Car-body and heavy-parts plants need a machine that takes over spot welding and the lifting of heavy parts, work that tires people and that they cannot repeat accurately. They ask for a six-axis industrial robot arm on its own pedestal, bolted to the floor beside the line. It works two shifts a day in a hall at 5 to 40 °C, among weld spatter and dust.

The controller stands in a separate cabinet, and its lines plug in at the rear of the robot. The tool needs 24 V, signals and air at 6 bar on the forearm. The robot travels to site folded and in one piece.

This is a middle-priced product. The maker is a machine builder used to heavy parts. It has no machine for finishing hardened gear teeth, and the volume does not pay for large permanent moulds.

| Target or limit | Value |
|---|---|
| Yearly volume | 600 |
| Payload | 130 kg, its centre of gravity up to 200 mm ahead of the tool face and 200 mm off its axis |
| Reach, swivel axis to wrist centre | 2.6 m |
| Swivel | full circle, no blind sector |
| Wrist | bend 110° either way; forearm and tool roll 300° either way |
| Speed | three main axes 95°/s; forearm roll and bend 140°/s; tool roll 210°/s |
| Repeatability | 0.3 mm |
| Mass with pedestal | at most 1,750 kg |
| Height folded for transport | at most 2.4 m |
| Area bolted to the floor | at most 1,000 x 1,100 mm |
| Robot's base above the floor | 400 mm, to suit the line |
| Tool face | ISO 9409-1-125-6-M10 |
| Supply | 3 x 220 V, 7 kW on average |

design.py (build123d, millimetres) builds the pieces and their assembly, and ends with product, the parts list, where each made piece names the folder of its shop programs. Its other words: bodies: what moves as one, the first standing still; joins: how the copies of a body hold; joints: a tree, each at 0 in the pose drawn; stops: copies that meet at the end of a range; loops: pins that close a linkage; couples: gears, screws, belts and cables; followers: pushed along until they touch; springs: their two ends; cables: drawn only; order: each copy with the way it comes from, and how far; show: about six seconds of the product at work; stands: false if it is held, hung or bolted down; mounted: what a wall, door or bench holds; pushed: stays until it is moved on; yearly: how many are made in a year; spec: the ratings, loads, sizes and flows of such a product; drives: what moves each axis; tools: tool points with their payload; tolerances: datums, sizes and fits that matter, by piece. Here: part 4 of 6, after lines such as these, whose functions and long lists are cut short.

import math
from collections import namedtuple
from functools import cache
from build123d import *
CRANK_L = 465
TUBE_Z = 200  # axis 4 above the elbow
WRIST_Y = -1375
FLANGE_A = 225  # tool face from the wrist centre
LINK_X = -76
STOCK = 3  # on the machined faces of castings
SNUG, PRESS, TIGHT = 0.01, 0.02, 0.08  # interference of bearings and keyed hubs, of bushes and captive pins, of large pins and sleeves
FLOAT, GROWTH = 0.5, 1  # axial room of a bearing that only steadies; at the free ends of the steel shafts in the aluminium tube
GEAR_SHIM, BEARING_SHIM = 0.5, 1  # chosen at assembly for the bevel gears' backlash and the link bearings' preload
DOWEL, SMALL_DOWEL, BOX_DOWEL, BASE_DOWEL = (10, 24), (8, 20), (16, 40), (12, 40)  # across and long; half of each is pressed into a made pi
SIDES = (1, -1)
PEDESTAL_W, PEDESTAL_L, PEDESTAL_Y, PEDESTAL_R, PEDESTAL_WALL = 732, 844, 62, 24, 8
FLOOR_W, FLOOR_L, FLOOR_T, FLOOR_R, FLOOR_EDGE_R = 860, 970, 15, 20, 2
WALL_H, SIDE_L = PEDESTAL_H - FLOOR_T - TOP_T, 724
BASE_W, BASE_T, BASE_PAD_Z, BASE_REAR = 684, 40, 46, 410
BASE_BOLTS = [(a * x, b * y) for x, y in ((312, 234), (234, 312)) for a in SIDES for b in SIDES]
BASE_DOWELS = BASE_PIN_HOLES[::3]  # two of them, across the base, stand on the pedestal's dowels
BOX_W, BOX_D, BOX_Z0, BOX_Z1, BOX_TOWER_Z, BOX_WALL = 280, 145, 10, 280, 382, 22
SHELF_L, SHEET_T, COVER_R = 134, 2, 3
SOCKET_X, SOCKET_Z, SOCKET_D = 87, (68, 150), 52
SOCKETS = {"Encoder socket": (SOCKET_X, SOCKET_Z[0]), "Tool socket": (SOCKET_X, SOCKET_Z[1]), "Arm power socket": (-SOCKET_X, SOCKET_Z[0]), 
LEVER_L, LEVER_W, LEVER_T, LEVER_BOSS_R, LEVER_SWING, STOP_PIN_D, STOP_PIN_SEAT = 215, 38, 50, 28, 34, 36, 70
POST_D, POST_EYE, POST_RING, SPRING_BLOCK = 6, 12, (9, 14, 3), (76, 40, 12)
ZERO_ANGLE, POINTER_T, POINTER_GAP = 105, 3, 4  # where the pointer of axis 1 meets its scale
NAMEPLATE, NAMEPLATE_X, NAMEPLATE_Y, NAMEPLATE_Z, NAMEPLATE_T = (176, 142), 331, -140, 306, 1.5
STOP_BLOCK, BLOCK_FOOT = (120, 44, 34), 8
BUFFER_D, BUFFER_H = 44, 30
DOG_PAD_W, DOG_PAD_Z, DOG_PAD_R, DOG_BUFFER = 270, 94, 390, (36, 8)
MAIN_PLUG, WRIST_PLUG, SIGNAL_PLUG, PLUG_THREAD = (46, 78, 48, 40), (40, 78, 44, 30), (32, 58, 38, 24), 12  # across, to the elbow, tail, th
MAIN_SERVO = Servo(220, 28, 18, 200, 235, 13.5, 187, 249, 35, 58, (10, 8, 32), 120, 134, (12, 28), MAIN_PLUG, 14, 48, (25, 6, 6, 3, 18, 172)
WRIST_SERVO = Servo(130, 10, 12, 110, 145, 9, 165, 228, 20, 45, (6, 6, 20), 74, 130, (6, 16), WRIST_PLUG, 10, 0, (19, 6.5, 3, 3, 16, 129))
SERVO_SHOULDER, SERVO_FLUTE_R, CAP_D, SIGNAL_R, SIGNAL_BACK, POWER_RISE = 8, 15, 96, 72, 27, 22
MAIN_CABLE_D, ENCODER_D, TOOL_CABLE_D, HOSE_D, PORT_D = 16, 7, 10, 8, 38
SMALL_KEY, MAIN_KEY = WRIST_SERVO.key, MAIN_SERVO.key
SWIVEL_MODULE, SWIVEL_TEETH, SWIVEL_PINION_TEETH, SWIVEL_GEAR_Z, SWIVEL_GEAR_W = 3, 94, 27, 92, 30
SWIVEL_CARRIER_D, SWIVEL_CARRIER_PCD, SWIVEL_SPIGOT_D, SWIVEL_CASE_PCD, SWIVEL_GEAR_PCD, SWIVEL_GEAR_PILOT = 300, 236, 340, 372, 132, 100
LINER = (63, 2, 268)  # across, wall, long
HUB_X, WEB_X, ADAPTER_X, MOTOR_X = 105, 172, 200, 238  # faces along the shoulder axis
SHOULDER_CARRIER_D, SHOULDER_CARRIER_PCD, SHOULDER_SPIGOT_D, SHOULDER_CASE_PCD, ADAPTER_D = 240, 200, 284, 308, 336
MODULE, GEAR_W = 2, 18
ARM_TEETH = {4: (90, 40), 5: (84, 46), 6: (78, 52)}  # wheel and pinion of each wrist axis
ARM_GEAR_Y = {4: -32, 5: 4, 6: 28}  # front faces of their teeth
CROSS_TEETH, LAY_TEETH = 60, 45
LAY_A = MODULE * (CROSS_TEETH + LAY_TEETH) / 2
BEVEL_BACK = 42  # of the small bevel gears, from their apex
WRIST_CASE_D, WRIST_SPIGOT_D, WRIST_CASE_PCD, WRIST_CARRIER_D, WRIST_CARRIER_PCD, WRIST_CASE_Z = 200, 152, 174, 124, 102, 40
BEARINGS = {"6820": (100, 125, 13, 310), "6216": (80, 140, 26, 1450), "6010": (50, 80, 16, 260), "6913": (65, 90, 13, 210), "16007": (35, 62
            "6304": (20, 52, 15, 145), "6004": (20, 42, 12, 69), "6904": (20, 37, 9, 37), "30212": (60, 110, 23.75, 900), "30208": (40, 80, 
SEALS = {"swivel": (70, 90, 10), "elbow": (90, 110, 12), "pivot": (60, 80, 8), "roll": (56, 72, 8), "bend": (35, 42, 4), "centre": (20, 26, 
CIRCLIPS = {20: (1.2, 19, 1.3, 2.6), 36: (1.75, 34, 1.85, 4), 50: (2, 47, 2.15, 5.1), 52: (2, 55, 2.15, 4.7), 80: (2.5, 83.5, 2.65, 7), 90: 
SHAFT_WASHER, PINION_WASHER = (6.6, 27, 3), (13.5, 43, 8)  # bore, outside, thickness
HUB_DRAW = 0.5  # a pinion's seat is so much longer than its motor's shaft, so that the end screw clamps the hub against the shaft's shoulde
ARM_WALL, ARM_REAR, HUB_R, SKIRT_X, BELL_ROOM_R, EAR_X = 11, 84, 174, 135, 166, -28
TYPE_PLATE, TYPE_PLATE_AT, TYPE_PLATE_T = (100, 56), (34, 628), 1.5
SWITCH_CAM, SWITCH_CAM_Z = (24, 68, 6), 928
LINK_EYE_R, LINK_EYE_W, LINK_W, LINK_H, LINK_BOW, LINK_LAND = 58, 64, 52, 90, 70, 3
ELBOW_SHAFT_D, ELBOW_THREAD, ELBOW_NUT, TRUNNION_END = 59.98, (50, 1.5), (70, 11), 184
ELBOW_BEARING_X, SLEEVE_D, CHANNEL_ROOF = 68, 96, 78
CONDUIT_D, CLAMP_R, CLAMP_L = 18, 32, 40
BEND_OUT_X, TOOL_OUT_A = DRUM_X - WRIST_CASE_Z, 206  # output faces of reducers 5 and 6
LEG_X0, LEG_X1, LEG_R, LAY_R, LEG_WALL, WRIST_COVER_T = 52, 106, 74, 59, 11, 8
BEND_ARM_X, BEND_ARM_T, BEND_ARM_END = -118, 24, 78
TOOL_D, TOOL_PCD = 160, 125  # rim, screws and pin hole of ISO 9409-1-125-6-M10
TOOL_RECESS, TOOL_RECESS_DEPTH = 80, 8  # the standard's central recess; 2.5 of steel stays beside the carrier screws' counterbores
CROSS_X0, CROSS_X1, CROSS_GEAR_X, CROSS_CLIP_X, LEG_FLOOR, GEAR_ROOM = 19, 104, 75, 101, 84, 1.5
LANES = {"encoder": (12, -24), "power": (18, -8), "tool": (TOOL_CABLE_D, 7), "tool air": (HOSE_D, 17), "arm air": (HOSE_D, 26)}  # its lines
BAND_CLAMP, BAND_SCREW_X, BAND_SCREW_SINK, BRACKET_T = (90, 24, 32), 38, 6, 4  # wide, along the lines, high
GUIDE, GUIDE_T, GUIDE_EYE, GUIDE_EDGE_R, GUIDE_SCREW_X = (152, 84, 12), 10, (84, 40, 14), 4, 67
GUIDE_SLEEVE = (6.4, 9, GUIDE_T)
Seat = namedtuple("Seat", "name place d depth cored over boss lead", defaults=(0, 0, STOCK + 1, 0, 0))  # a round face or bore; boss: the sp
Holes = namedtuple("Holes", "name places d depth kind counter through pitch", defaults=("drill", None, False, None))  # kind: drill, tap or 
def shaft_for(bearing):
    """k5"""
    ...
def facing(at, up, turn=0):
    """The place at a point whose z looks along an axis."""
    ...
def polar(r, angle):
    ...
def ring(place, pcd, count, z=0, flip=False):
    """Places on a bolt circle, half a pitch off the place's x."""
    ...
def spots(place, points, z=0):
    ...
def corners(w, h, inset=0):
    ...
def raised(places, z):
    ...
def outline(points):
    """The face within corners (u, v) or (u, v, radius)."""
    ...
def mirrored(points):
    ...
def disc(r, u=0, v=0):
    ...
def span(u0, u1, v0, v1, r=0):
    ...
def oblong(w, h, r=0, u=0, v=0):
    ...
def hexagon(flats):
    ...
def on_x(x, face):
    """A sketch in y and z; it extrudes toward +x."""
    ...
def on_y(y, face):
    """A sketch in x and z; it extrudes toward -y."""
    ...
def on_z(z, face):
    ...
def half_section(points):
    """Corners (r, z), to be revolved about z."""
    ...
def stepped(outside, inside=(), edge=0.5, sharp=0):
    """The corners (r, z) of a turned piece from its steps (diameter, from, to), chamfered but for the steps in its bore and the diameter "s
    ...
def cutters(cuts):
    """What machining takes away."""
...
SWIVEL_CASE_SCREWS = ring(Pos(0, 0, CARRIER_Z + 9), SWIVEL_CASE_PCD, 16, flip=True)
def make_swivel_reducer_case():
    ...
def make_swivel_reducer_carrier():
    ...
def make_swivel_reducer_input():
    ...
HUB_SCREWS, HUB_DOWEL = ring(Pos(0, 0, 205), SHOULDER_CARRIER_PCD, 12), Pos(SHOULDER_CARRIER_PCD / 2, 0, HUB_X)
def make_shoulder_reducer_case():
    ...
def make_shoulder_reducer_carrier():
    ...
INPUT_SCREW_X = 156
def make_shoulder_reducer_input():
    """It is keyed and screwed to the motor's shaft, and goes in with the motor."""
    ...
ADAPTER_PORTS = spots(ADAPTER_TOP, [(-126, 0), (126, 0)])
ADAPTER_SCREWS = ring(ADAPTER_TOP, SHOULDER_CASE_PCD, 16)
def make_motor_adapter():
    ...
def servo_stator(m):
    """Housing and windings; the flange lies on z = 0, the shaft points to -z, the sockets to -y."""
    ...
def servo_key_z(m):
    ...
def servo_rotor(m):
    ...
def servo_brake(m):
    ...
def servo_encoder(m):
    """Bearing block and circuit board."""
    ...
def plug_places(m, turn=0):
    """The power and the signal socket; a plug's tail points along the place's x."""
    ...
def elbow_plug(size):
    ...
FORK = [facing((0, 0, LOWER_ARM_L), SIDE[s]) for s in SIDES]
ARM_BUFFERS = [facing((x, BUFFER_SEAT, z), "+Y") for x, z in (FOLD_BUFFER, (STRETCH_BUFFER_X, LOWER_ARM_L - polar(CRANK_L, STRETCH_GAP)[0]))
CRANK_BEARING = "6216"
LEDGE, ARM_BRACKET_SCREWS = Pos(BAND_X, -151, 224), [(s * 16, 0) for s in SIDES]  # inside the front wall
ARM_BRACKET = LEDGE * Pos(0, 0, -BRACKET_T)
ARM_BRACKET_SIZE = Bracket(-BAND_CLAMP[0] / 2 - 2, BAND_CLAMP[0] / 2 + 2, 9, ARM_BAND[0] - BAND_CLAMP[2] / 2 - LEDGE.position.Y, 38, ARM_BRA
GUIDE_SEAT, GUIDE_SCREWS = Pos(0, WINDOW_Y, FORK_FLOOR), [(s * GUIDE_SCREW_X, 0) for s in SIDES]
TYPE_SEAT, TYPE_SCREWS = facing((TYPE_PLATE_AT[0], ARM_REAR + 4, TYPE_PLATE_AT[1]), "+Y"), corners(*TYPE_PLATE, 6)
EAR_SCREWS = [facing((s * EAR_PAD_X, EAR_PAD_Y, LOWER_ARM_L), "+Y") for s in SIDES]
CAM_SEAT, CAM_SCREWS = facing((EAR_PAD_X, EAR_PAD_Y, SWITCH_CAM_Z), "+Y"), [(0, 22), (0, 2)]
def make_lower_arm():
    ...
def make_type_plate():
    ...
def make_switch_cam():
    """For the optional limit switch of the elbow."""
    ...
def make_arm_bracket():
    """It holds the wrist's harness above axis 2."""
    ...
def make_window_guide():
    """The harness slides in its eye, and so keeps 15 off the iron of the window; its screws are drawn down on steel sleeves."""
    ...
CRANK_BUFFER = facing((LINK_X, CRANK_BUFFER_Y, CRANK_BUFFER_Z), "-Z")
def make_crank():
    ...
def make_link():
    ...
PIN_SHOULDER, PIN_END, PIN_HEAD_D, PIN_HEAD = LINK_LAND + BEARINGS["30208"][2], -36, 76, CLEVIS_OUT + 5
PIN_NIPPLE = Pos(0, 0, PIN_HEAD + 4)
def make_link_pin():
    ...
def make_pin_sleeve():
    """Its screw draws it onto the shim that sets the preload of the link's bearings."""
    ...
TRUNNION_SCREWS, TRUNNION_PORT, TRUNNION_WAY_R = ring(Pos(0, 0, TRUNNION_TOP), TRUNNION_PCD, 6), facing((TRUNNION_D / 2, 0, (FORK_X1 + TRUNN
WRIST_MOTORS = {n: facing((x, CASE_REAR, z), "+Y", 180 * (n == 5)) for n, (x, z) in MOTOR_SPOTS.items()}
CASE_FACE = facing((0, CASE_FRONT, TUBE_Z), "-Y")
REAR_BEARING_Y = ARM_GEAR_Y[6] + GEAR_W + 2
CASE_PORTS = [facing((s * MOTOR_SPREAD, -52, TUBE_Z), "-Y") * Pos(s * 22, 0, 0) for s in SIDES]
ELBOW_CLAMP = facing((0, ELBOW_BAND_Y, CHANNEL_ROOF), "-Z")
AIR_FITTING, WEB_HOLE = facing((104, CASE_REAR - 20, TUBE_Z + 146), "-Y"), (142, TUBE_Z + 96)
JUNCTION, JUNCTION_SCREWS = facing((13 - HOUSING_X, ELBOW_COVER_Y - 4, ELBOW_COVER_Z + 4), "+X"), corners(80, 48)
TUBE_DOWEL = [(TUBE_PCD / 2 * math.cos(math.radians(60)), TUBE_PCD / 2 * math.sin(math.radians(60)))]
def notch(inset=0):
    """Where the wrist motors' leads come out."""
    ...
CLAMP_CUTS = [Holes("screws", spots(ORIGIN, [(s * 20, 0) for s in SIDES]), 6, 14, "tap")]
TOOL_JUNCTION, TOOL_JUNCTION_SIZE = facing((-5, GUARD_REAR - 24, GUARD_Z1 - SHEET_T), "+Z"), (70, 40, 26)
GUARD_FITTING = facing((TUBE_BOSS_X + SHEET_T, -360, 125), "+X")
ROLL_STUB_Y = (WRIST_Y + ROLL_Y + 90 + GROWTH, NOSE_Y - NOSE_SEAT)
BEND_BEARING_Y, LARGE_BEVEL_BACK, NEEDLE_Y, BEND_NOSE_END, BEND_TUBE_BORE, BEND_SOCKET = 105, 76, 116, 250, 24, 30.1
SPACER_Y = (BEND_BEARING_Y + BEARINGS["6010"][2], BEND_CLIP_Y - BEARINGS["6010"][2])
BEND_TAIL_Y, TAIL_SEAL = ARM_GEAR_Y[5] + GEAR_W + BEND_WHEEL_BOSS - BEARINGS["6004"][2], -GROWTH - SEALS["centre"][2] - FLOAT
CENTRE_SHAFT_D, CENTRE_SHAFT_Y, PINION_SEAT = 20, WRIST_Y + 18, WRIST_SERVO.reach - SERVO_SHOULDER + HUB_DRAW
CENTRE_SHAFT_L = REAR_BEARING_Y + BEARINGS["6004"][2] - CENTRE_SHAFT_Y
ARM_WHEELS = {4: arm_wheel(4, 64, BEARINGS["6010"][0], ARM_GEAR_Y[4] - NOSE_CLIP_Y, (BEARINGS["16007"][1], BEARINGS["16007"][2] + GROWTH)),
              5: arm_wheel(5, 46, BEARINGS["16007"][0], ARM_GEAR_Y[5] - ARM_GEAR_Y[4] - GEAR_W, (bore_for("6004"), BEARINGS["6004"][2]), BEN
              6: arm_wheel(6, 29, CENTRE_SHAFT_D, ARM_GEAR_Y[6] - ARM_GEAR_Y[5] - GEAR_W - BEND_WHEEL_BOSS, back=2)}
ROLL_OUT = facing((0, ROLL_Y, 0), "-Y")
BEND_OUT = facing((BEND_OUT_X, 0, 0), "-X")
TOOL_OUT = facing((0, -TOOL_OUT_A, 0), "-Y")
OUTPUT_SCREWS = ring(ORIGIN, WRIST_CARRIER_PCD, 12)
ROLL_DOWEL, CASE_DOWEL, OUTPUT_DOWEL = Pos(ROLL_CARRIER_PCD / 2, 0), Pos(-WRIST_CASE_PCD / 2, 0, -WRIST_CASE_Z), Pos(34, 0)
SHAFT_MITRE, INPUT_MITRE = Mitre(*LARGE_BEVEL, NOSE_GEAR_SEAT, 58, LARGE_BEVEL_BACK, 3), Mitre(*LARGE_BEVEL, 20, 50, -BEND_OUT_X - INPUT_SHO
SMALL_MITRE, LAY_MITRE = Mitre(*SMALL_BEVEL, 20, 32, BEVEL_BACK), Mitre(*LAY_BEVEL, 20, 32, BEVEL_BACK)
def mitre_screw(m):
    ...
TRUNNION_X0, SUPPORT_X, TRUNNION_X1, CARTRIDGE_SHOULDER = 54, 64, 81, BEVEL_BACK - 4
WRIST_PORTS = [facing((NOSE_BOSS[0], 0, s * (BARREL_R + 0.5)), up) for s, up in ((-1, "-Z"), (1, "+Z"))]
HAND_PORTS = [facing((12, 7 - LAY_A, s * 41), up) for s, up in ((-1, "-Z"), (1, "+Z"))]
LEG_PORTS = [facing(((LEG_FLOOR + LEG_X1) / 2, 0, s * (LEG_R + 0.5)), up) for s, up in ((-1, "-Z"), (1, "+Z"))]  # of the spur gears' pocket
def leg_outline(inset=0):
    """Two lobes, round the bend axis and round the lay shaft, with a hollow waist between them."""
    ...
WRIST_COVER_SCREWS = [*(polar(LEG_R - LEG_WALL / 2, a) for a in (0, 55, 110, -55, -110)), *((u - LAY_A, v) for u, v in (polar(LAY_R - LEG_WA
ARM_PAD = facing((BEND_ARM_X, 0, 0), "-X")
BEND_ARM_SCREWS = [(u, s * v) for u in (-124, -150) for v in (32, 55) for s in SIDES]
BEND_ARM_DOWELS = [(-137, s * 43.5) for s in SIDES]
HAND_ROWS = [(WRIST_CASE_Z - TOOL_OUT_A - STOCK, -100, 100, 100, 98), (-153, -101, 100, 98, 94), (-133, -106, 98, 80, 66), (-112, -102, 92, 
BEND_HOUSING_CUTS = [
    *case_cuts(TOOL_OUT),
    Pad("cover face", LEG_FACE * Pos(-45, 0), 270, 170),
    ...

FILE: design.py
@cache
def bend_housing_casting():
    face = WRIST_CASE_Z - TOOL_OUT_A
    with BuildPart() as housing:
        loft([on_y(y, span(x0, x1, -h, h, r)) for y, x0, x1, h, r in HAND_ROWS])
        extrude(on_x(BEND_ARM_X - STOCK, span(face + 2, -110, -68, 68, 14)), 46)
        revolve(outline([(-24, 0), (-24, 36, 14), (LEG_X0 + 4, 37), (LEG_X0 + 4, 0)]).moved(Pos(0, -LAY_A)), Axis((0, -LAY_A, 0), (1, 0, 0)))
        fillet(housing.edges(Select.NEW), 6)
        extrude([port * disc(r) for ports, r in ((HAND_PORTS, 11), (LEG_PORTS, 9)) for port in ports], -10)
        with BuildPart() as leg:
            extrude(on_x(LEG_X0, leg_outline()), LEG_X1 + STOCK - LEG_X0)
            fillet(leg.edges().group_by(Axis.X)[0], 16)
        extrude(on_x(LEG_FLOOR + STOCK, leg_outline(LEG_WALL + STOCK)), 40, mode=Mode.SUBTRACT)
        extrude(on_x(LEG_X0 - 1, disc(39)), 40, mode=Mode.SUBTRACT)
        revolve(outline([(-12, 0), (-12, 29.5, 8), (CARTRIDGE_SHOULDER, 29.5), (CARTRIDGE_SHOULDER, 23), (90, 23), (90, 0)]).moved(Pos(0, -LAY_A)), Axis((0, -LAY_A, 0), (1, 0, 0)), mode=Mode.SUBTRACT)
        extrude(on_y(-LAY_A, span(-12, 35, -29.5, 29.5, 8)), 22, mode=Mode.SUBTRACT)  # way in for the bevel gear and its key
        revolve(outline([(0, -116), (24, -116), (35, -121, 6), (36, face + 15), (73, face + 15), (73, face - 10), (0, face - 10)]), Axis.Y, mode=Mode.SUBTRACT)
    return housing.part


def make_bend_housing():
    return machined(bend_housing_casting(), BEND_HOUSING_CUTS)


WRIST_COVER_CUTS = [Holes("screws", spots(Pos(0, 0, WRIST_COVER_T), WRIST_COVER_SCREWS), 5.5, WRIST_COVER_T, counter=(12, 4), through=True)]
WRIST_COVER_EDGE_R = 3


def make_wrist_cover():
    with BuildPart() as cover:
        extrude(leg_outline(), WRIST_COVER_T)
        fillet(cover.edges().group_by(Axis.Z)[-1], WRIST_COVER_EDGE_R)
        add(cutters(WRIST_COVER_CUTS), mode=Mode.SUBTRACT)
    return cover.part


BEND_ARM_TOP, BEND_ARM_COUNTER = Pos(0, 0, BEND_ARM_T), (21, 12)
BEND_ARM_SEAT = BEND_ARM_T - BEND_ARM_COUNTER[1]
BEND_ARM_CUTS = [
    Seat("carrier pilot", facing((0, 0, 0), "-Z"), WRIST_CARRIER_D, BEND_ARM_X - BEND_OUT_X, lead=0.5),
    Holes("carrier screws", raised(OUTPUT_SCREWS, BEND_ARM_T), 11, BEND_ARM_T, counter=BEND_ARM_COUNTER, through=True),
    dowel_holes("carrier dowel", [Pos(0, 0, BEND_ARM_X - BEND_OUT_X) * OUTPUT_DOWEL * Rot(180, 0, 0)], SMALL_DOWEL),
    zero_holes([facing((BEND_ARM_END, 0, BEND_ARM_T / 2), "+X")], 8),
    Holes("housing screws", spots(BEND_ARM_TOP, BEND_ARM_SCREWS), 13, BEND_ARM_T, counter=BEND_ARM_COUNTER, through=True),
    Holes("dowels", spots(BEND_ARM_TOP, BEND_ARM_DOWELS), 10, BEND_ARM_T, "ream", through=True)]
BEND_ARM_EDGE_R = 6


def bend_arm_outline():
    return outline([(BEND_ARM_END, -82, 74), (BEND_ARM_END, 82, 74), (-166, 68, 18), (-166, -68, 18)])


def make_bend_arm():
    with BuildPart() as arm:
        extrude(bend_arm_outline(), BEND_ARM_T)
        fillet(arm.edges().group_by(Axis.Z)[-1], BEND_ARM_EDGE_R)
        add(cutters(BEND_ARM_CUTS), mode=Mode.SUBTRACT)
    return arm.part


CROSS_COLLAR = BEVEL_BACK + BEARINGS["6304"][2]
CROSS_SEAT = shaft_for("6304")
CROSS_SHAFT = stepped([(CROSS_SEAT, CROSS_X0, CROSS_COLLAR), (27, CROSS_COLLAR, CROSS_COLLAR + 3), (CROSS_SEAT, CROSS_COLLAR + 3, CROSS_X1)])
CROSS_KEYS = (BEVEL_BACK - 11.5, CROSS_CLIP_X - 12)
CROSS_SHAFT_CUTS = [*(shaft_keyway(20, z) for z in CROSS_KEYS), shaft_groove(20, CROSS_CLIP_X)]
CROSS_GEARS = {teeth: Gear(MODULE, teeth, CROSS_X1 - GEAR_W, CROSS_X1, stepped([(30, CROSS_GEAR_X, CROSS_X1 - GEAR_W), (tip(MODULE, teeth), CROSS_X1 - GEAR_W, CROSS_X1)],
                                                                                  [(20, CROSS_GEAR_X, CROSS_CLIP_X), (34, CROSS_CLIP_X, CROSS_X1)], sharp=tip(MODULE, teeth)), 20)
               for teeth in (CROSS_TEETH, LAY_TEETH)}
TOOL_T = FLANGE_A - TOOL_OUT_A
TOOL_FLANGE = stepped([(TOOL_D, -3, TOOL_T)], [(WRIST_CARRIER_D, -3, 0), (0, 0, TOOL_T - TOOL_RECESS_DEPTH), (TOOL_RECESS, TOOL_T - TOOL_RECESS_DEPTH, TOOL_T)], 1)
TOOL_FACE = Pos(0, 0, TOOL_T)
TOOL_CUTS = [Holes("carrier screws", raised(OUTPUT_SCREWS, TOOL_T), 11, TOOL_T, counter=(17, 11), through=True),
             Holes("carrier dowel", [OUTPUT_DOWEL * Rot(180, 0, 0)], SMALL_DOWEL[0], TOOL_T - TOOL_RECESS_DEPTH, "ream", through=True),
             zero_holes([facing((0, TOOL_D / 2, 4), "+Y")], 7),
             Holes("tool screws", ring(TOOL_FACE, TOOL_PCD, 6), 10, 13, "tap"),
             Holes("tool dowel", spots(TOOL_FACE, [(TOOL_PCD / 2, 0)]), 10, 10, "ream")]


def make_cross_shaft():
    return turned(CROSS_SHAFT, CROSS_SHAFT_CUTS)


def make_cross_gear():
    return spur_gear(CROSS_GEARS[CROSS_TEETH])


def make_lay_gear():
    return spur_gear(CROSS_GEARS[LAY_TEETH])


def make_tool_flange():
    return turned(TOOL_FLANGE, TOOL_CUTS)


# ================================================================ standard parts
def shank(d, length):
    return [(d / 2, 0), (d / 2, 0.6 - length), (d / 2 - 0.6, -length), (0, -length)]


@cache
def cap_screw(d, length):
    head, key = {3: (5.5, 2.5), 4: (7, 3), 5: (8.5, 4), 6: (10, 5), 8: (13, 6), 10: (16, 8), 12: (18, 10), 16: (24, 14), 20: (30, 17)}[d]
    with BuildPart() as screw:
        revolve(half_section([(0, d), (head * 0.44, d), (head / 2, d * 0.9), (head / 2, 0), *shank(d, length)]), Axis.Z)
        extrude(on_z(d, hexagon(key)), -0.55 * d, mode=Mode.SUBTRACT)
    return screw.part


@cache
def button_screw(d, length):
    head, high, key = {4: (7.6, 2.2, 2.5), 6: (10.5, 3.3, 4)}[d]
    with BuildPart() as screw:
        revolve(half_section([(0, high), (head * 0.24, high), (head * 0.45, high * 0.4), (head / 2, high * 0.15), (head / 2, 0), *shank(d, length)]), Axis.Z)
        extrude(on_z(high, hexagon(key)), -0.6 * high, mode=Mode.SUBTRACT)
    return screw.part


def hexagon_bolt(d, length, flats, high):
    with BuildPart() as bolt:
        extrude(hexagon(flats), high)
        revolve(half_section([(0, 0), *shank(d, length)]), Axis.Z)
    return bolt.part


def hexagon_nut(d, flats, high):
    with BuildPart() as nut:
        extrude(hexagon(flats) - disc(d / 2), high)
    return nut.part


def washer(bore, d, t):
    return turned(stepped([(d, 0, t)], [(bore, 0, t)], 0.1))


def stud(d, length):
    return turned(stepped([(d, -length, 0)], edge=0.6))


def dowel(d, length):
    return turned(stepped([(d, 0, length)], edge=d / 10))


def parallel_key(key):
    with BuildPart() as piece:
        extrude(oblong(key[2], key[0], key[0] / 2), key[1])
    return piece.part


def tapered(name):
    return name.startswith("30")


def raceway(name, play=0):
    """The steps of a ball bearing's inner ring, in whose groove the balls hold the outer ring."""
    bore, outside, w, _ = BEARINGS[name]
    land, floor = (bore + k * (outside - bore) / 2 + play for k in (0.7, 0.5))
    a, b, c, d = (k * w for k in (0.28, 0.42, 0.58, 0.72))
    return [(land, floor, a, b), (floor, b, c), (floor, land, c, d)]


@cache
def inner_ring(name):
    """A taper roller bearing's inner ring carries its rollers; its back is at the top."""
    bore, outside, w, _ = BEARINGS[name]
    h = (outside - bore) / 2
    if tapered(name):
        r = bore / 2
        return turned([(r, 0.08 * w), (r + 0.62 * h, 0.08 * w), (r + 0.8 * h, 0.8 * w), (r + 0.5 * h, 0.88 * w), (r + 0.45 * h, w), (r + 1, w), (r, w - 1)])
    groove = raceway(name)
    land, z0, z1 = groove[0][0], groove[0][-2], groove[-1][-1]
    return turned(stepped([(land, 0, z0), *groove, (land, z1, w)], [(bore, 0, w)]))


@cache
def outer_ring(name):
    """A ball bearing's outer ring carries its balls and seals."""
    bore, outside, w, _ = BEARINGS[name]
    h = (outside - bore) / 2
    if tapered(name):
        r = bore / 2 + 0.05
        return turned([(r + 0.6 * h, 0), (outside / 2 - 1, 0), (outside / 2, 1), (outside / 2, 0.8 * w), (r + 0.8 * h, 0.8 * w)])
    balls = raceway(name, 0.1)
    lip, z0, z1 = balls[0][0], balls[0][-2], balls[-1][-1]
    return turned(stepped([(outside, 0, w)], [(outside - 0.6 * h, 0, 0.6), (lip, 0.6, z0), *balls, (lip, z1, w - 0.6), (outside - 0.6 * h, w - 0.6, w)]))


@cache
def shaft_seal(name):
    d, outside, w = SEALS[name]
    r, h = d / 2, (outside - d) / 2
    return turned([*((r + a * h, b * w) for a, b in ((0.93, 0), (1, 0.1), (1, 0.9), (0.93, 1), (0.76, 1), (0.72, 0.28))),
                   *((r + a * w, b * w) for a, b in ((0.3, 0.28), (0.36, 0.85), (0.23, 0.95), (0, 0.72), (0.22, 0)))])


def o_ring(spigot, cord):
    with BuildPart() as seal:
        Torus(spigot / 2 - 0.3 * cord, cord / 2)
    return seal.part


def circlip(d):
    t, root, _, breadth = CIRCLIPS[d]
    seat, taper = disc(root / 2), breadth / 7
    with BuildPart() as clip:
        extrude(disc(root / 2 + breadth - taper, -taper) - seat if root < d else seat - disc(root / 2 - breadth + taper, taper), t)
        extrude(span(0, d, -d / 13, d / 13), t, mode=Mode.SUBTRACT)
    return clip.part


@cache
def set_screw(d):
    with BuildPart() as screw:
        revolve(half_section([(0, 0), *shank(d, d)]), Axis.Z)
        extrude(hexagon(d / 2), -0.4 * d, mode=Mode.SUBTRACT)
    return screw.part


def make_grease_plug():
    with BuildPart() as plug:
        revolve(half_section([(0, 3), (6.5, 3), (7, 2.5), (7, 0), *shank(10, 8)]), Axis.Z)
        extrude(on_z(3, hexagon(5)), -5, mode=Mode.SUBTRACT)
    return plug.part


def make_relief_valve():
    with BuildPart() as valve:
        extrude(hexagon(11), 6)
        revolve(half_section([(0, 9), (4, 9), (4, 0), *shank(10, 6)]), Axis.Z)
    return valve.part


CLAMP_FOOT, LINER_GRIP, TOP_CLAMP_H = 8, 11, 24


def make_tunnel_clamp():
    """It holds the harness at the fixed end of the length that twists."""
    drop = TUNNEL_Z - BUNDLE_Z
    with BuildPart() as clamp:
        extrude(on_y(15, outline(mirrored([(54, 0), (54, CLAMP_FOOT), (38, CLAMP_FOOT), (38, drop + 38, 38)])) - disc(BUNDLE_D / 2, 0, drop)), 30)
        add(cutters([Holes("screws", spots(ORIGIN, TUNNEL_CLAMP_SCREWS, CLAMP_FOOT), 6.6, CLAMP_FOOT)]), mode=Mode.SUBTRACT)
    return clamp.part


def make_top_clamp():
    """It holds the harness at the turning end."""
    with BuildPart() as clamp:
        extrude(oblong(134, 20, 10), CLAMP_FOOT)
        extrude(disc(42), TOP_CLAMP_H)
        revolve(half_section([(0, 0), (38, 0), (38, 3), (LINER[0] / 2, 3), (LINER[0] / 2, LINER_GRIP), (BUNDLE_D / 2, LINER_GRIP), (BUNDLE_D / 2, TOP_CLAMP_H), (0, TOP_CLAMP_H)]), Axis.Z, mode=Mode.SUBTRACT)
        add(cutters([Holes("screws", spots(ORIGIN, TOP_CLAMP_SCREWS, CLAMP_FOOT), 6.6, CLAMP_FOOT)]), mode=Mode.SUBTRACT)
    return clamp.part


def make_band_clamp():
    """It holds the five lines of the wrist's harness, which run along its y."""
    w, along, high = BAND_CLAMP
    with BuildPart() as clamp:
        extrude(oblong(w, along, 3), high)
        extrude([on_y(along, disc(d / 2, x, high / 2)) for d, x in LANES.values()], 2 * along, mode=Mode.SUBTRACT)
        add(cutters([Holes("screws", spots(ORIGIN, BAND_SCREWS, high), 6.6, high, counter=(11, BAND_SCREW_SINK))]), mode=Mode.SUBTRACT)
    return clamp.part


EARTH_BAR_T, EARTH_BAR_Y = 8, 103 - PANEL_Z
EARTH_BAR_CUTS = [Holes("screws", spots(ORIGIN, EARTH_BAR_SCREWS), 4, EARTH_BAR_T, "tap")]


def make_earth_bar():
    with BuildPart() as bar:
        extrude(oblong(58, 112, 3, 0, EARTH_BAR_Y), -EARTH_BAR_T)
        add(cutters(EARTH_BAR_CUTS), mode=Mode.SUBTRACT)
    return bar.part


def make_earth_lug():
    with BuildPart() as lug:
        extrude(disc(6) + span(-3, 3, -12, 0) - disc(3.2), 1)
        extrude(on_y(-10, oblong(7, 7, 2.5, 0, 3.5)), 12)
    return lug.part


def make_buffer():
    return turned([(0, BUFFER_H), (BUFFER_D / 2, BUFFER_H, 4), (BUFFER_D / 2, 0), *shank(8, 16)])


def make_dog_buffer():
    d, t = DOG_BUFFER
    return turned([(3.3, 0), (d / 2, 0), (d / 2, t, 2), (6, t), (6, t / 2), (3.3, t / 2)])


def make_grease_nipple():
    with BuildPart() as nipple:
        extrude(hexagon(11), 3)
        revolve(half_section([(0, 10.5), (2, 10.5), (3.25, 8), (2.2, 5.5), (4, 3), (4, 0), *shank(10, 5.5)]), Axis.Z)
    return nipple.part


def make_pin_nipple():
    with BuildPart() as nipple:
        extrude(hexagon(9), 3)
        revolve(half_section([(0, 0), *shank(8, 5.5)]), Axis.Z)
        revolve(half_section([(0, 1), (2.5, 3), (0, 3)]), Axis.Z, mode=Mode.SUBTRACT)
    return nipple.part


def make_spring_post():
    hole, d, t = POST_RING
    with BuildPart() as post:
        extrude(hexagon(8), 2.5)
        revolve(half_section([(0, POST_EYE - hole / 2 - 1), (POST_D / 2, POST_EYE - hole / 2 - 1), *shank(POST_D, 10)[1:]]), Axis.Z)
        extrude(on_x(0, disc(d / 2, 0, POST_EYE) - disc(hole / 2, 0, POST_EYE)), t / 2, both=True)
    return post.part


def make_elbow_nut():
    d, t = ELBOW_NUT
    with BuildPart() as nut:
        revolve(half_section(stepped([(d, 0, t)], [(ELBOW_THREAD[0], 0, t)], 1)), Axis.Z)
        extrude([span(d / 2 - 2.5, d, -3, 3).rotate(Axis.Z, 90 * k) for k in range(4)], t, mode=Mode.SUBTRACT)
    return nut.part


def sleeve(bore, d, length):
    return turned(stepped([(d, 0, length)], [(bore, 0, length)], 0.3))


def make_air_fitting():
    with BuildPart() as fitting:
        extrude(hexagon(27), 10)
        revolve(half_section([(0, 0), (8, 0), (8, -18), (7, -18), (7, -34), (0, -34)]), Axis.Z)
        Cylinder(3, 80, mode=Mode.SUBTRACT)
    return fitting.part


def make_air_nut():
    with BuildPart() as nut:
        extrude(on_z(-SHEET_T, hexagon(22) - disc(8)), -5)
    return nut.part


PORT_CABLES = ((MAIN_CABLE_D, -5), (ENCODER_D, 9))  # across, and off the middle


def make_cable_bush():
    """Slit, so that it goes round the leads once their inserts have passed the port."""
    with BuildPart() as bush:
        revolve(half_section(stepped([(PORT_D, -12, 0), (PORT_D + 6, 0, 4)], edge=1)), Axis.Z)
        extrude([disc(d / 2 + 0.2, u) for d, u in PORT_CABLES], 13, both=True, mode=Mode.SUBTRACT)
        extrude(span(-5, PORT_D, -0.2, 0.2), 13, both=True, mode=Mode.SUBTRACT)
    return bush.part


def make_lead_grommet():
    """It lines the notch of the elbow housing."""
    with BuildPart() as grommet:
        extrude(on_z(90, (notch() - notch(3)) & span(0, 100, 360, 398)), 16)
    return grommet.part


def make_conduit_clamp():
    with BuildPart() as clamp:
        extrude(on_y(CLAMP_L / 2, outline(mirrored([(CLAMP_R, -2 * CLAMP_R, CLAMP_R - 1), (CLAMP_R, 0, 3)])) - disc(CONDUIT_D / 2 + 0.5, 0, -CLAMP_R)), CLAMP_L)
        extrude(on_y(6 - CLAMP_L / 2, disc(CLAMP_R - 10, 0, -CLAMP_R)), 6, mode=Mode.SUBTRACT)
        add(cutters(CLAMP_CUTS), mode=Mode.SUBTRACT)
    return clamp.part


# the key's angle, and circles of pins: diameter, radius, count
INSERTS = {"Encoder socket": (90, [(1.6, 5, 6), (1.6, 9.5, 11), (1.6, 14, 15), (1.6, 18.5, 20)]), "Tool socket": (270, [(1.6, 7, 7), (1.6, 15, 15)]),
           "Arm power socket": (30, [(5.7, 6.5, 4), (3.6, 14, 9), (1.6, 19, 8)]), "Main power socket": (150, [(5.7, 14, 7), (1.6, 4, 4)])}


def panel_socket(name):
    key, pins = INSERTS[name]
    with BuildPart() as socket:
        revolve(half_section(stepped([(SOCKET_D, -22, 0), (SOCKET_D + 12, 0, 4), (SOCKET_D, 4, 26)], [(0, -22, 12), (SOCKET_D - 6, 12, 26)])), Axis.Z)
        extrude([on_z(12, disc(d / 2, *polar(r, 360 * k / count))) for d, r, count in pins for k in range(count)], 10)
        extrude(on_z(12, span(SOCKET_D / 2 - 5, SOCKET_D / 2 - 2, -1.5, 1.5)).rotate(Axis.Z, key), 13)
    return socket.part


def make_socket_nut():
    return turned(stepped([(SOCKET_D + 8, -SHEET_T - 6, -SHEET_T)], [(SOCKET_D, -SHEET_T - 6, -SHEET_T)]))


BOARD, BOARD_T, BOARD_AT = (84, 50), 1.6, facing((26, -12, -40), "-Z")
BOARD_SCREWS, BATTERY_PLUG, ENCODER_PLUG = corners(*BOARD, 5), (-30, 4), (30, 4)
BATTERY_CUTS = [Holes("screws", spots(ORIGIN, BATTERY_SCREWS), 6, 14, "tap"), Holes("board screws", spots(BOARD_AT, BOARD_SCREWS), 3, 9, "tap")]
JUNCTION_CUTS = [Holes("screws", [p * Rot(180, 0, 0) for p in spots(ORIGIN, JUNCTION_SCREWS)], 8, 16, "tap")]


def make_battery():
    """Behind the front cover."""
    with BuildPart() as pack:
        extrude(oblong(110, 62, 6, 26, -12), -34)
        extrude([p * disc(4) for p in spots(BOARD_AT, BOARD_SCREWS)], -7)
        add(cutters(BATTERY_CUTS), mode=Mode.SUBTRACT)
    return pack.part


def make_battery_board():
    """It fuses the battery and keeps the encoders fed while that is changed."""
    return flat_cover(BOARD, BOARD_T, {3.2: BOARD_SCREWS})


def make_junction():
    """The wrist harness is plugged in here, behind the elbow cover."""
    with BuildPart() as junction:
        extrude(oblong(126, 68, 5), 22)
        extrude([on_z(22, oblong(44, 56, 4, u)) for u in (-30, 30)], 18)
        add(cutters(JUNCTION_CUTS), mode=Mode.SUBTRACT)
    return junction.part


MODULE_PITCH, MODULE_ROW, MODULE_TOP = 20, 15, 38


def make_frame_junction():
    """The loom from the base and the leads of motors 1 to 3 meet here, each in an insert that passes the cable tube and the cable ports."""
    with BuildPart() as junction:
        extrude(oblong(150, 60, 5), CLAMP_FOOT)
        extrude([oblong(MODULE_PITCH - 2, 2 * MODULE_ROW - 2, 3, MODULE_PITCH * (k - 2.5), s * MODULE_ROW) for k in range(6) for s in SIDES], MODULE_TOP)
        add(cutters([Holes("screws", spots(ORIGIN, FRAME_JUNCTION_SCREWS, CLAMP_FOOT), 6.6, CLAMP_FOOT)]), mode=Mode.SUBTRACT)
    return junction.part


def make_tool_junction():
    """The tool's lead and its air hoses are plugged in here, under the hood."""
    with BuildPart() as junction:
        extrude(oblong(*TOOL_JUNCTION_SIZE[:2], 4), -TOOL_JUNCTION_SIZE[2])
        add(cutters(CLAMP_CUTS), mode=Mode.SUBTRACT)
    return junction.part


# ================================================================ where the turning parts stand
def along_y(y):
    """On axis 4, with z to the rear."""
    return UPPER * facing((0, y, TUBE_Z), "+Y")


def up(place, z):
    return place * Pos(0, 0, z)


def within(body, places, z=0):
    return [up(body * p, z) for p in places]


def flipped(place):
    return place * Rot(180, 0, 0)


def between(a, b, share):
    return Pos(a.position + (b.position - a.position) * share)

SWIVEL_WHEEL = up(FRAME, SWIVEL_GEAR_Z)
ROTOR1 = in_mesh(SWIVEL_WHEEL, SWIVEL_TEETH, FRAME * MOTOR1, SWIVEL_PINION_TEETH, between(FRAME, FRAME * MOTOR1, 0.7))
SHOULDER_AXES = [FRAME * p for p in SHOULDERS]
CARRIERS = [LOWER * facing((0, 0, 0), "+X"), CRANK * facing((0, 0, 0), "-X")]
MAIN_MOTORS = [FRAME * MOTOR1, *(up(p, MOTOR_X) * Rot(0, 0, turn) for p, turn in zip(SHOULDER_AXES, (0, 180)))]
MAIN_ROTORS = [ROTOR1, *(up(p, MOTOR_X) for p in SHOULDER_AXES)]
MAIN_PLUGS = [[m * p for p in plug_places(MAIN_SERVO, turn)] for m, turn in zip(MAIN_MOTORS, (180, 0, 180))]
ARM_MOTORS = [UPPER * p for p in WRIST_MOTORS.values()]
ARM_PLUGS = [[m * p for p in plug_places(WRIST_SERVO, 90)] for m in ARM_MOTORS]
LARGE_MESH, SMALL_MESH, LAY_MESH = (m.module * m.teeth / 2 for m in (SHAFT_MITRE, SMALL_MITRE, LAY_MITRE))
BEND_INPUT, CROSS = WRIST * facing((0, 0, 0), "-X"), WRIST * facing((0, 0, 0), "+X")
SHAFTS = {4: along_y(WRIST_Y), 5: in_mesh(BEND_INPUT, INPUT_MITRE.teeth, along_y(WRIST_Y), SHAFT_MITRE.teeth, WRIST * Pos(-LARGE_MESH, LARGE_MESH, 0)),
          6: in_mesh(CROSS, SMALL_MITRE.teeth, along_y(WRIST_Y), SMALL_MITRE.teeth, WRIST * Pos(SMALL_MESH, SMALL_MESH, 0))}
LAY = in_mesh(CROSS, CROSS_TEETH, HAND * facing((0, -LAY_A, 0), "+X"), LAY_TEETH, HAND * Pos(0, -LAY_A / 2, 0))
TOOL_INPUT = in_mesh(LAY, LAY_MITRE.teeth, HAND * facing((0, -LAY_A, 0), "-Y"), LAY_MITRE.teeth, HAND * Pos(LAY_MESH, -LAY_A - LAY_MESH, 0))
ARM_ROTORS = [in_mesh(SHAFTS[n], ARM_TEETH[n][0], m, ARM_TEETH[n][1], between(SHAFTS[n], m, 0.7)) for n, m in zip(ARM_TEETH, ARM_MOTORS)]
WRIST_REDUCERS = [WRIST * BEND_OUT, HAND * TOOL_OUT]
WRIST_INPUTS = [up(BEND_INPUT, -BEND_OUT_X), up(TOOL_INPUT, TOOL_OUT_A - LAY_A)]
PIVOTS = [CRANK * facing((LINK_X, CRANK_L, 0), "+X"), UPPER * facing((LINK_X, TAIL_Y, TAIL_Z), "+X")]
PIVOT_SIDES = [q for p in PIVOTS for q in (p, flipped(p))]
ELBOW_AXES = [LOWER * p for p in FORK]
CAN_EYES = [b * Plane((0, 0, 0), x_dir=(0, 0, 1), z_dir=(1, 0, 0)).location for b in BALANCERS]
ROD_EYES = [b * Plane((0, 0, BALANCER_L), x_dir=(0, 0, -1), z_dir=(1, 0, 0)).location for b in BALANCERS]
CONNECTORS = BASE * BOX
SOCKET_SEATS = dict(zip(SOCKETS, spots(CONNECTORS, SOCKETS.values(), PANEL_D + SHEET_T)))
SHELF = CONNECTORS * BOX_TOP * Pos(0, -BOX_D, 0)
STOP = CONNECTORS * STOP_PIVOT
BATTERY_BOARD = FRAME * FRONT * BOARD_AT
BEND_ARM = HAND * ARM_PAD
BRACKETS = [FRAME * FRAME_BRACKET, LOWER * ARM_BRACKET]
BAND_CLAMPS = [*(p * facing((0, size.reach, -size.drop), "+Y") for p, size in zip(BRACKETS, (FRAME_BRACKET_SIZE, ARM_BRACKET_SIZE))), UPPER * ELBOW_CLAMP]
LEVER, KEEPER_SEAT, STOP_SPRING_AT = up(STOP, LEVER_Z), CONNECTORS * TOWER_TOP, CONNECTORS * SPRING_EYE
DOWELS = [*spots(UPPER * CASE_FACE, TUBE_DOWEL), *spots(BEND_ARM, BEND_ARM_DOWELS), BASE * SWIVEL_DOWEL, *(p * HUB_DOWEL for p in CARRIERS), WRIST * ROLL_OUT * ROLL_DOWEL]
SMALL_DOWELS = [*(p * CASE_DOWEL for p in WRIST_REDUCERS), *(HAND * p * OUTPUT_DOWEL for p in (BEND_OUT, TOOL_OUT))]


def on_shaft(n, y):
    return up(SHAFTS[n], y - WRIST_Y)


ROLL_STUBS = [on_shaft(4, ROLL_STUB_Y[0]) * Rot(180, 0, 0), on_shaft(4, ROLL_STUB_Y[1])]
WHEELS = {n: on_shaft(n, y) for n, y in ARM_GEAR_Y.items()}
MITRES = [(SHAFT_MITRE, SHAFTS[5]), (INPUT_MITRE, BEND_INPUT), (SMALL_MITRE, SHAFTS[6]), (SMALL_MITRE, CROSS), (LAY_MITRE, LAY), (LAY_MITRE, TOOL_INPUT)]
SET_SCREWS = [(hole.d, p * hole.places[0] * Pos(0, 0, 1 + hole.d - hole.depth)) for hole, p in [*((mitre_screw(m), p) for m, p in MITRES), *((ARM_WHEELS[n].cuts[0], WHEELS[n]) for n in (4, 5))]]
LARGE_SET_SCREWS, SMALL_SET_SCREWS = ([p for d, p in SET_SCREWS if d == size] for size in (6, 5))
PINION_END = flipped(up(ROTOR1, -MAIN_SERVO.reach - HUB_DRAW))
SHAFT_ENDS = [*(flipped(up(p, -WRIST_SERVO.reach - HUB_DRAW)) for p in ARM_ROTORS), on_shaft(6, CENTRE_SHAFT_Y + CENTRE_SHAFT_L)]
ADAPTER_GREASE = [within(up(a, ADAPTER_X), ADAPTER_PORTS) for a in SHOULDER_AXES]
GREASE_PORTS = [(BASE * BASE_NIPPLE, FRAME * FRAME_PLUG), *ADAPTER_GREASE, within(UPPER, CASE_PORTS), within(WRIST, WRIST_PORTS), within(HAND, HAND_PORTS), within(HAND, LEG_PORTS),
                [p * TRUNNION_PORT for p in ELBOW_AXES]]  # inlet and outlet of each room
BALL_BEARINGS = {  # name: number and places
    "Swivel gear bearing": ("6820", [up(FRAME, SWIVEL_BEARING_Z)]),
    "Crank bearing": (CRANK_BEARING, [LOWER * facing((EAR_X, 0, 0), "+X")]),
    "Drive shaft bearing": ("6010", [along_y(y) for y in (ROLL_STUB_Y[1], WRIST_Y + BEND_BEARING_Y, WRIST_Y + SPACER_Y[1])]),
    "Bend shaft bearing": ("16007", [along_y(ARM_GEAR_Y[4] + GEAR_W - BEARINGS["16007"][2])]),
    "Centre shaft bearing": ("6004", [along_y(BEND_TAIL_Y), along_y(REAR_BEARING_Y)]),
    "Centre nose bearing": ("6904", [along_y(WRIST_Y + BEVEL_BACK)]),
    "Cross shaft bearing": ("6304", [up(p, x) for p in (CROSS, LAY) for x in (BEVEL_BACK, CROSS_COLLAR + 3)]),
    "Bend support bearing": ("6913", [up(CROSS, SUPPORT_X)]),
    "Elbow bearing": ("30212", [up(p, ELBOW_BEARING_X) for p in ELBOW_AXES]),
    "Link bearing": ("30208", [up(p, LINK_LAND) for p in PIVOT_SIDES])}
WIDE_CLEARANCE = ("Crank bearing", "Drive shaft bearing", "Cross shaft bearing", "Bend support bearing")  # the first stands between two stiff reducers, the others are gripped hard by aluminium


def placed(piece, places):
    return [p * piece for p in places]


def dowels(size, places):
    return placed(dowel(*size), raised(places, -size[1] / 2))


def rings(name, shape):
    number, places = BALL_BEARINGS[name]
    return placed(shape(number), places)


if __name__ == "__main__":
    cover_screw = button_screw(6, 12)
    assembly = Compound(children=[
        Pos(0, PEDESTAL_Y, 0) * make_floor_plate(),  # Floor plate-1
        Pos(0, PEDESTAL_Y, FLOOR_T) * make_pedestal_wall(),  # Pedestal wall-1
        facing((-PEDESTAL_W / 2, PEDESTAL_Y, FLOOR_T + WALL_H / 2), "+X") * make_pedestal_side(),  # Pedestal side-1
        Pos(0, PEDESTAL_Y, FLOOR_T + WALL_H) * make_pedestal_top(),  # Pedestal top-1
        *dowels(BASE_DOWEL, spots(BASE, BASE_DOWELS)),  # Base dowel
        BASE * make_base(),  # Base-1
        *placed(washer(21, 37, 3), spots(BASE, BASE_BOLTS, BASE_PAD_Z)),  # Base washer
        *placed(hexagon_bolt(20, 75, 30, 12.5), spots(BASE, BASE_BOLTS, BASE_PAD_Z + 3)),  # Base bolt
        CONNECTORS * make_connector_box(),  # Connector box-1
        *dowels((BOX_DOWEL[0] + PRESS, BOX_DOWEL[1]), spots(CONNECTORS, BOX_DOWELS)),  # Box dowel
        *placed(cap_screw(16, 45), spots(CONNECTORS, BOX_SCREWS, BOX_WALL - 2)),  # Box screw
        CONNECTORS * EARTH_SCREW * make_earth_lug(),  # Earth lug-1
        up(CONNECTORS * EARTH_SCREW, 1) * cap_screw(6, 12),  # Earth screw-1
        CONNECTORS * PANEL * make_earth_bar(),  # Earth bar-1
        *placed(button_screw(4, 8), spots(CONNECTORS * PANEL, EARTH_BAR_SCREWS, SHEET_T)),  # Earth bar screw
        BASE * TUNNEL_CLAMP * make_tunnel_clamp(),  # Lower harness clamp-1
        FRAME * TOP_CLAMP * make_top_clamp(),  # Upper harness clamp-1
        up(FRAME, NECK_TOP + LINER_GRIP - LINER[2]) * make_cable_liner(),  # Cable liner-1
        *placed(cap_screw(6, 20), spots(BASE * TUNNEL_CLAMP, TUNNEL_CLAMP_SCREWS, CLAMP_FOOT) + spots(FRAME * TOP_CLAMP, TOP_CLAMP_SCREWS, CLAMP_FOOT)),  # Harness clamp screw
        *placed(cap_screw(10, 16), within(CONNECTORS, BOX_SIDE_SCREWS)),  # Box side screw
        CONNECTORS * GASKET * make_panel_gasket(),  # Panel gasket-1
        CONNECTORS * PANEL * make_connector_panel(),  # Connector panel-1
        SOCKET_SEATS["Main power socket"] * panel_socket("Main power socket"),  # Main power socket-1
        SOCKET_SEATS["Arm power socket"] * panel_socket("Arm power socket"),  # Arm power socket-1
        SOCKET_SEATS["Encoder socket"] * panel_socket("Encoder socket"),  # Encoder socket-1
        SOCKET_SEATS["Tool socket"] * panel_socket("Tool socket"),  # Tool socket-1
        *placed(make_socket_nut(), SOCKET_SEATS.values()),  # Socket nut
        *placed(make_air_fitting(), [*within(CONNECTORS, AIR_INLETS), UPPER * AIR_FITTING, TUBE * GUARD_FITTING]),  # Air fitting
        TUBE * GUARD_FITTING * make_air_nut(),  # Air fitting nut-1
        *placed(cover_screw, spots(CONNECTORS * PANEL, PANEL_SCREWS, SHEET_T)),  # Panel screw
        SHELF * make_guard_shelf(),  # Guard shelf-1
        *placed(cover_screw, spots(CONNECTORS * BOX_TOP, SHELF_SCREWS, SHEET_T)),  # Shelf screw
        KEEPER_SEAT * make_stop_keeper(),  # Stop keeper-1
        *placed(cap_screw(6, 16), spots(KEEPER_SEAT, KEEPER_SCREWS, KEEPER_T)),  # Keeper screw
        CONNECTORS * SPRING_BLOCK_AT * make_spring_block(),  # Spring block-1
        *placed(button_screw(6, 16), spots(KEEPER_SEAT, SPRING_BLOCK_SCREWS, KEEPER_T)),  # Spring block screw
        *placed(make_spring_post(), [CONNECTORS * SPRING_BLOCK_AT * BLOCK_POST, LEVER * LEVER_POST]),  # Spring post
        STOP_SPRING_AT * make_stop_spring(),  # Stop spring-1
        CONNECTORS * LIP_TOP * make_swivel_pointer(),  # Swivel pointer-1
        *placed(cover_screw, spots(CONNECTORS * LIP_TOP, POINTER_SCREWS, POINTER_T)),  # Pointer screw
        STOP * make_stop_pin(),  # Stop pin-1
        STOP * washer(STOP_PIN_D + 0.2, 50, LEVER_Z),  # Stop lever washer-1
        LEVER * make_stop_lever(),  # Stop lever-1
        up(STOP, STOP_CLIP_Z) * circlip(STOP_PIN_D),  # Stop pin circlip-1
        # axis 1
        FRAME * make_swivel_reducer_case(),  # Swivel reducer case-1
        FRAME * make_swivel_reducer_carrier(),  # Swivel reducer carrier-1
        FRAME * make_swivel_reducer_input(),  # Swivel reducer input-1
        up(FRAME, 20) * o_ring(SWIVEL_SPIGOT_D, 3),  # Swivel O-ring-1
        *placed(cap_screw(16, 60), within(BASE, CARRIER_SCREWS)),  # Swivel carrier screw
        *placed(cap_screw(12, 60), within(FRAME, SWIVEL_CASE_SCREWS, -40)),  # Swivel case screw
        up(FRAME, CARRIER_Z) * make_cable_tube(),  # Cable tube-1
        flipped(up(FRAME, SWIVEL_SEAL_Z + SEALS["swivel"][2] + FLOAT)) * shaft_seal("swivel"),  # Cable tube seal-1
        SWIVEL_WHEEL * make_swivel_gear(),  # Swivel gear-1
        *placed(cap_screw(8, 35), within(SWIVEL_WHEEL, SWIVEL_GEAR_SCREWS, -10)),  # Swivel gear screw
        up(ROTOR1, -SERVO_SHOULDER - PINION1_L) * make_swivel_pinion(),  # Swivel pinion-1
        PINION_END * make_pinion_washer(),  # Pinion washer-1
        up(PINION_END, PINION_WASHER[2]) * cap_screw(12, 30),  # Pinion screw-1
        FRAME * make_swivel_frame(),  # Swivel frame-1
        FRAME * FRONT * make_front_cover(),  # Front cover-1
        *placed(cover_screw, spots(FRAME * FRONT, FRONT_SCREWS, SHEET_T)),  # Front cover screw
        FRAME * FRONT * make_battery(),  # Encoder battery-1
        *placed(cover_screw, spots(FRAME * FRONT, BATTERY_SCREWS, SHEET_T)),  # Battery screw
        BATTERY_BOARD * make_battery_board(),  # Battery board-1
        *placed(cap_screw(3, 8), spots(BATTERY_BOARD, BOARD_SCREWS, BOARD_T)),  # Board screw
        FRAME * FRAME_JUNCTION * make_frame_junction(),  # Frame junction-1
        *placed(cap_screw(6, 20), spots(FRAME * FRAME_JUNCTION, FRAME_JUNCTION_SCREWS, CLAMP_FOOT)),  # Frame junction screw
        *placed(make_cable_bush(), within(FRAME, CABLE_PORTS)),  # Cable bush
        FRAME * NAME * make_nameplate(),  # Nameplate-1
        *placed(button_screw(4, 8), spots(FRAME * NAME, NAME_SCREWS, NAMEPLATE_T)),  # Nameplate screw
        FRAME * BRIDGE * make_stop_block(),  # Stop block-1
        *placed(sleeve(8.4, 12, BLOCK_FOOT), spots(FRAME * BRIDGE, BLOCK_SCREWS)),  # Stop block sleeve
        *placed(washer(8.4, 16, 1.6), spots(FRAME * BRIDGE, BLOCK_SCREWS, BLOCK_FOOT)),  # Stop block washer
        *placed(cap_screw(8, 25), spots(FRAME * BRIDGE, BLOCK_SCREWS, BLOCK_FOOT + 1.6)),  # Stop block screw
        *placed(make_buffer(), [FRAME * BACK_BUFFER, *within(LOWER, ARM_BUFFERS), CRANK * CRANK_BUFFER]),  # Buffer
        *placed(make_dog_buffer(), within(FRAME, DOG)),  # Dog buffer
        *placed(button_screw(6, 16), within(FRAME, DOG, DOG_BUFFER[1] / 2)),  # Dog buffer screw
        *placed(cap_screw(16, 25), within(FRAME, CHEEK_SCREWS)),  # Cheek screw
        # motors of axes 1 to 3
        *placed(servo_stator(MAIN_SERVO), MAIN_MOTORS),  # Main motor stator
        *placed(servo_rotor(MAIN_SERVO), MAIN_ROTORS),  # Main motor rotor
        *placed(servo_brake(MAIN_SERVO), MAIN_MOTORS),  # Main motor brake
        *placed(servo_encoder(MAIN_SERVO), MAIN_MOTORS),  # Main motor encoder
        *placed(parallel_key(MAIN_KEY), [p * key_place(MAIN_SERVO.shaft, servo_key_z(MAIN_SERVO), MAIN_KEY) for p in MAIN_ROTORS]),  # Main motor key
        *placed(cap_screw(12, 40), [p for m in MAIN_MOTORS for p in ring(m, MAIN_SERVO.pcd, 4, MAIN_SERVO.flange)]),  # Main motor screw
        *placed(elbow_plug(MAIN_PLUG), [p[0] for p in MAIN_PLUGS]),  # Main power plug
        *placed(elbow_plug(WRIST_PLUG), [p[0] for p in ARM_PLUGS]),  # Wrist power plug
        *placed(elbow_plug(SIGNAL_PLUG), [p[1] for p in MAIN_PLUGS + ARM_PLUGS]),  # Signal plug
        # axes 2 and 3
        *placed(make_shoulder_reducer_case(), SHOULDER_AXES),  # Shoulder reducer case
        *placed(make_shoulder_reducer_carrier(), CARRIERS),  # Shoulder reducer carrier
        *placed(make_shoulder_reducer_input(), SHOULDER_AXES),  # Shoulder reducer input
        *placed(cap_screw(12, 45), [flipped(up(p, INPUT_SCREW_X)) for p in SHOULDER_AXES]),  # Input gear screw
        *placed(o_ring(SHOULDER_SPIGOT_D, 3), [up(p, x) for p in SHOULDER_AXES for x in (158, 206)]),  # Shoulder O-ring
        *placed(cap_screw(16, 110), [p for c in CARRIERS for p in within(c, HUB_SCREWS, -12)]),  # Hub screw
        *placed(make_motor_adapter(), [up(p, ADAPTER_X) for p in SHOULDER_AXES]),  # Motor adapter
        *placed(cap_screw(12, 80), [p for a in SHOULDER_AXES for p in within(up(a, ADAPTER_X), ADAPTER_SCREWS, -13)]),  # Adapter screw
        *placed(shaft_seal("pivot"), [flipped(up(p, MOTOR_X - 10)) for p in SHOULDER_AXES]),  # Input seal
        *placed(make_grease_nipple(), [inlet for inlet, _ in GREASE_PORTS]),  # Grease nipple
        *placed(make_grease_plug(), [outlet for _, outlet in GREASE_PORTS]),  # Grease plug
        LOWER * make_lower_arm(),  # Lower arm-1
        LOWER * TYPE_SEAT * make_type_plate(),  # Type plate-1
        *placed(button_screw(4, 8), spots(LOWER * TYPE_SEAT, TYPE_SCREWS, TYPE_PLATE_T)),  # Type plate screw
        *placed(cap_screw(8, 12), within(LOWER, EAR_SCREWS)),  # Ear screw
        LOWER * CAM_SEAT * make_switch_cam(),  # Switch cam-1
        *placed(cap_screw(6, 16), spots(LOWER * CAM_SEAT, CAM_SCREWS, SWITCH_CAM[2])),  # Cam screw
        CRANK * make_crank(),  # Crank-1
        LINK * make_link(),  # Link-1

        *placed(make_link_pin(), PIVOTS),  # Link pin
        *placed(make_pin_sleeve(), [flipped(p) for p in PIVOTS]),  # Pin sleeve
        *placed(make_pin_nipple(), [p * PIN_NIPPLE for p in PIVOTS]),  # Pin nipple
        *placed(washer(28.1, 39.8, BEARING_SHIM), [up(flipped(p), -PIN_END) for p in PIVOTS]),  # Link shim
        *placed(cap_screw(16, 40), [up(flipped(p), PIN_HEAD - 16) for p in PIVOTS]),  # Link pin screw
        *placed(shaft_seal("pivot"), raised(PIVOT_SIDES, LINK_EYE_W / 2 - SEALS["pivot"][2])),  # Link seal
        # way of the wrist's harness
        BRACKETS[0] * make_frame_bracket(),  # Frame bracket-1
        BRACKETS[1] * make_arm_bracket(),  # Arm bracket-1
        *placed(cap_screw(6, 16), spots(BRACKETS[0], FRAME_BRACKET_SCREWS, BRACKET_T) + spots(flipped(BRACKETS[1]), ARM_BRACKET_SCREWS)),  # Bracket screw
        *placed(make_band_clamp(), BAND_CLAMPS),  # Band clamp
        *placed(cap_screw(6, 40), [p for clamp in BAND_CLAMPS for p in spots(clamp, BAND_SCREWS, BAND_CLAMP[2] - BAND_SCREW_SINK)]),  # Band clamp screw
        *placed(hexagon_nut(6, 10, 5.2), [p for clamp in BAND_CLAMPS[:2] for p in spots(flipped(clamp), BAND_SCREWS, BRACKET_T)]),  # Band clamp nut
        LOWER * GUIDE_SEAT * make_window_guide(),  # Window guide-1
        *placed(sleeve(*GUIDE_SLEEVE), spots(LOWER * GUIDE_SEAT, GUIDE_SCREWS)),  # Guide sleeve
        *placed(washer(6.4, 12, 1.6), spots(LOWER * GUIDE_SEAT, GUIDE_SCREWS, GUIDE_T)),  # Guide washer
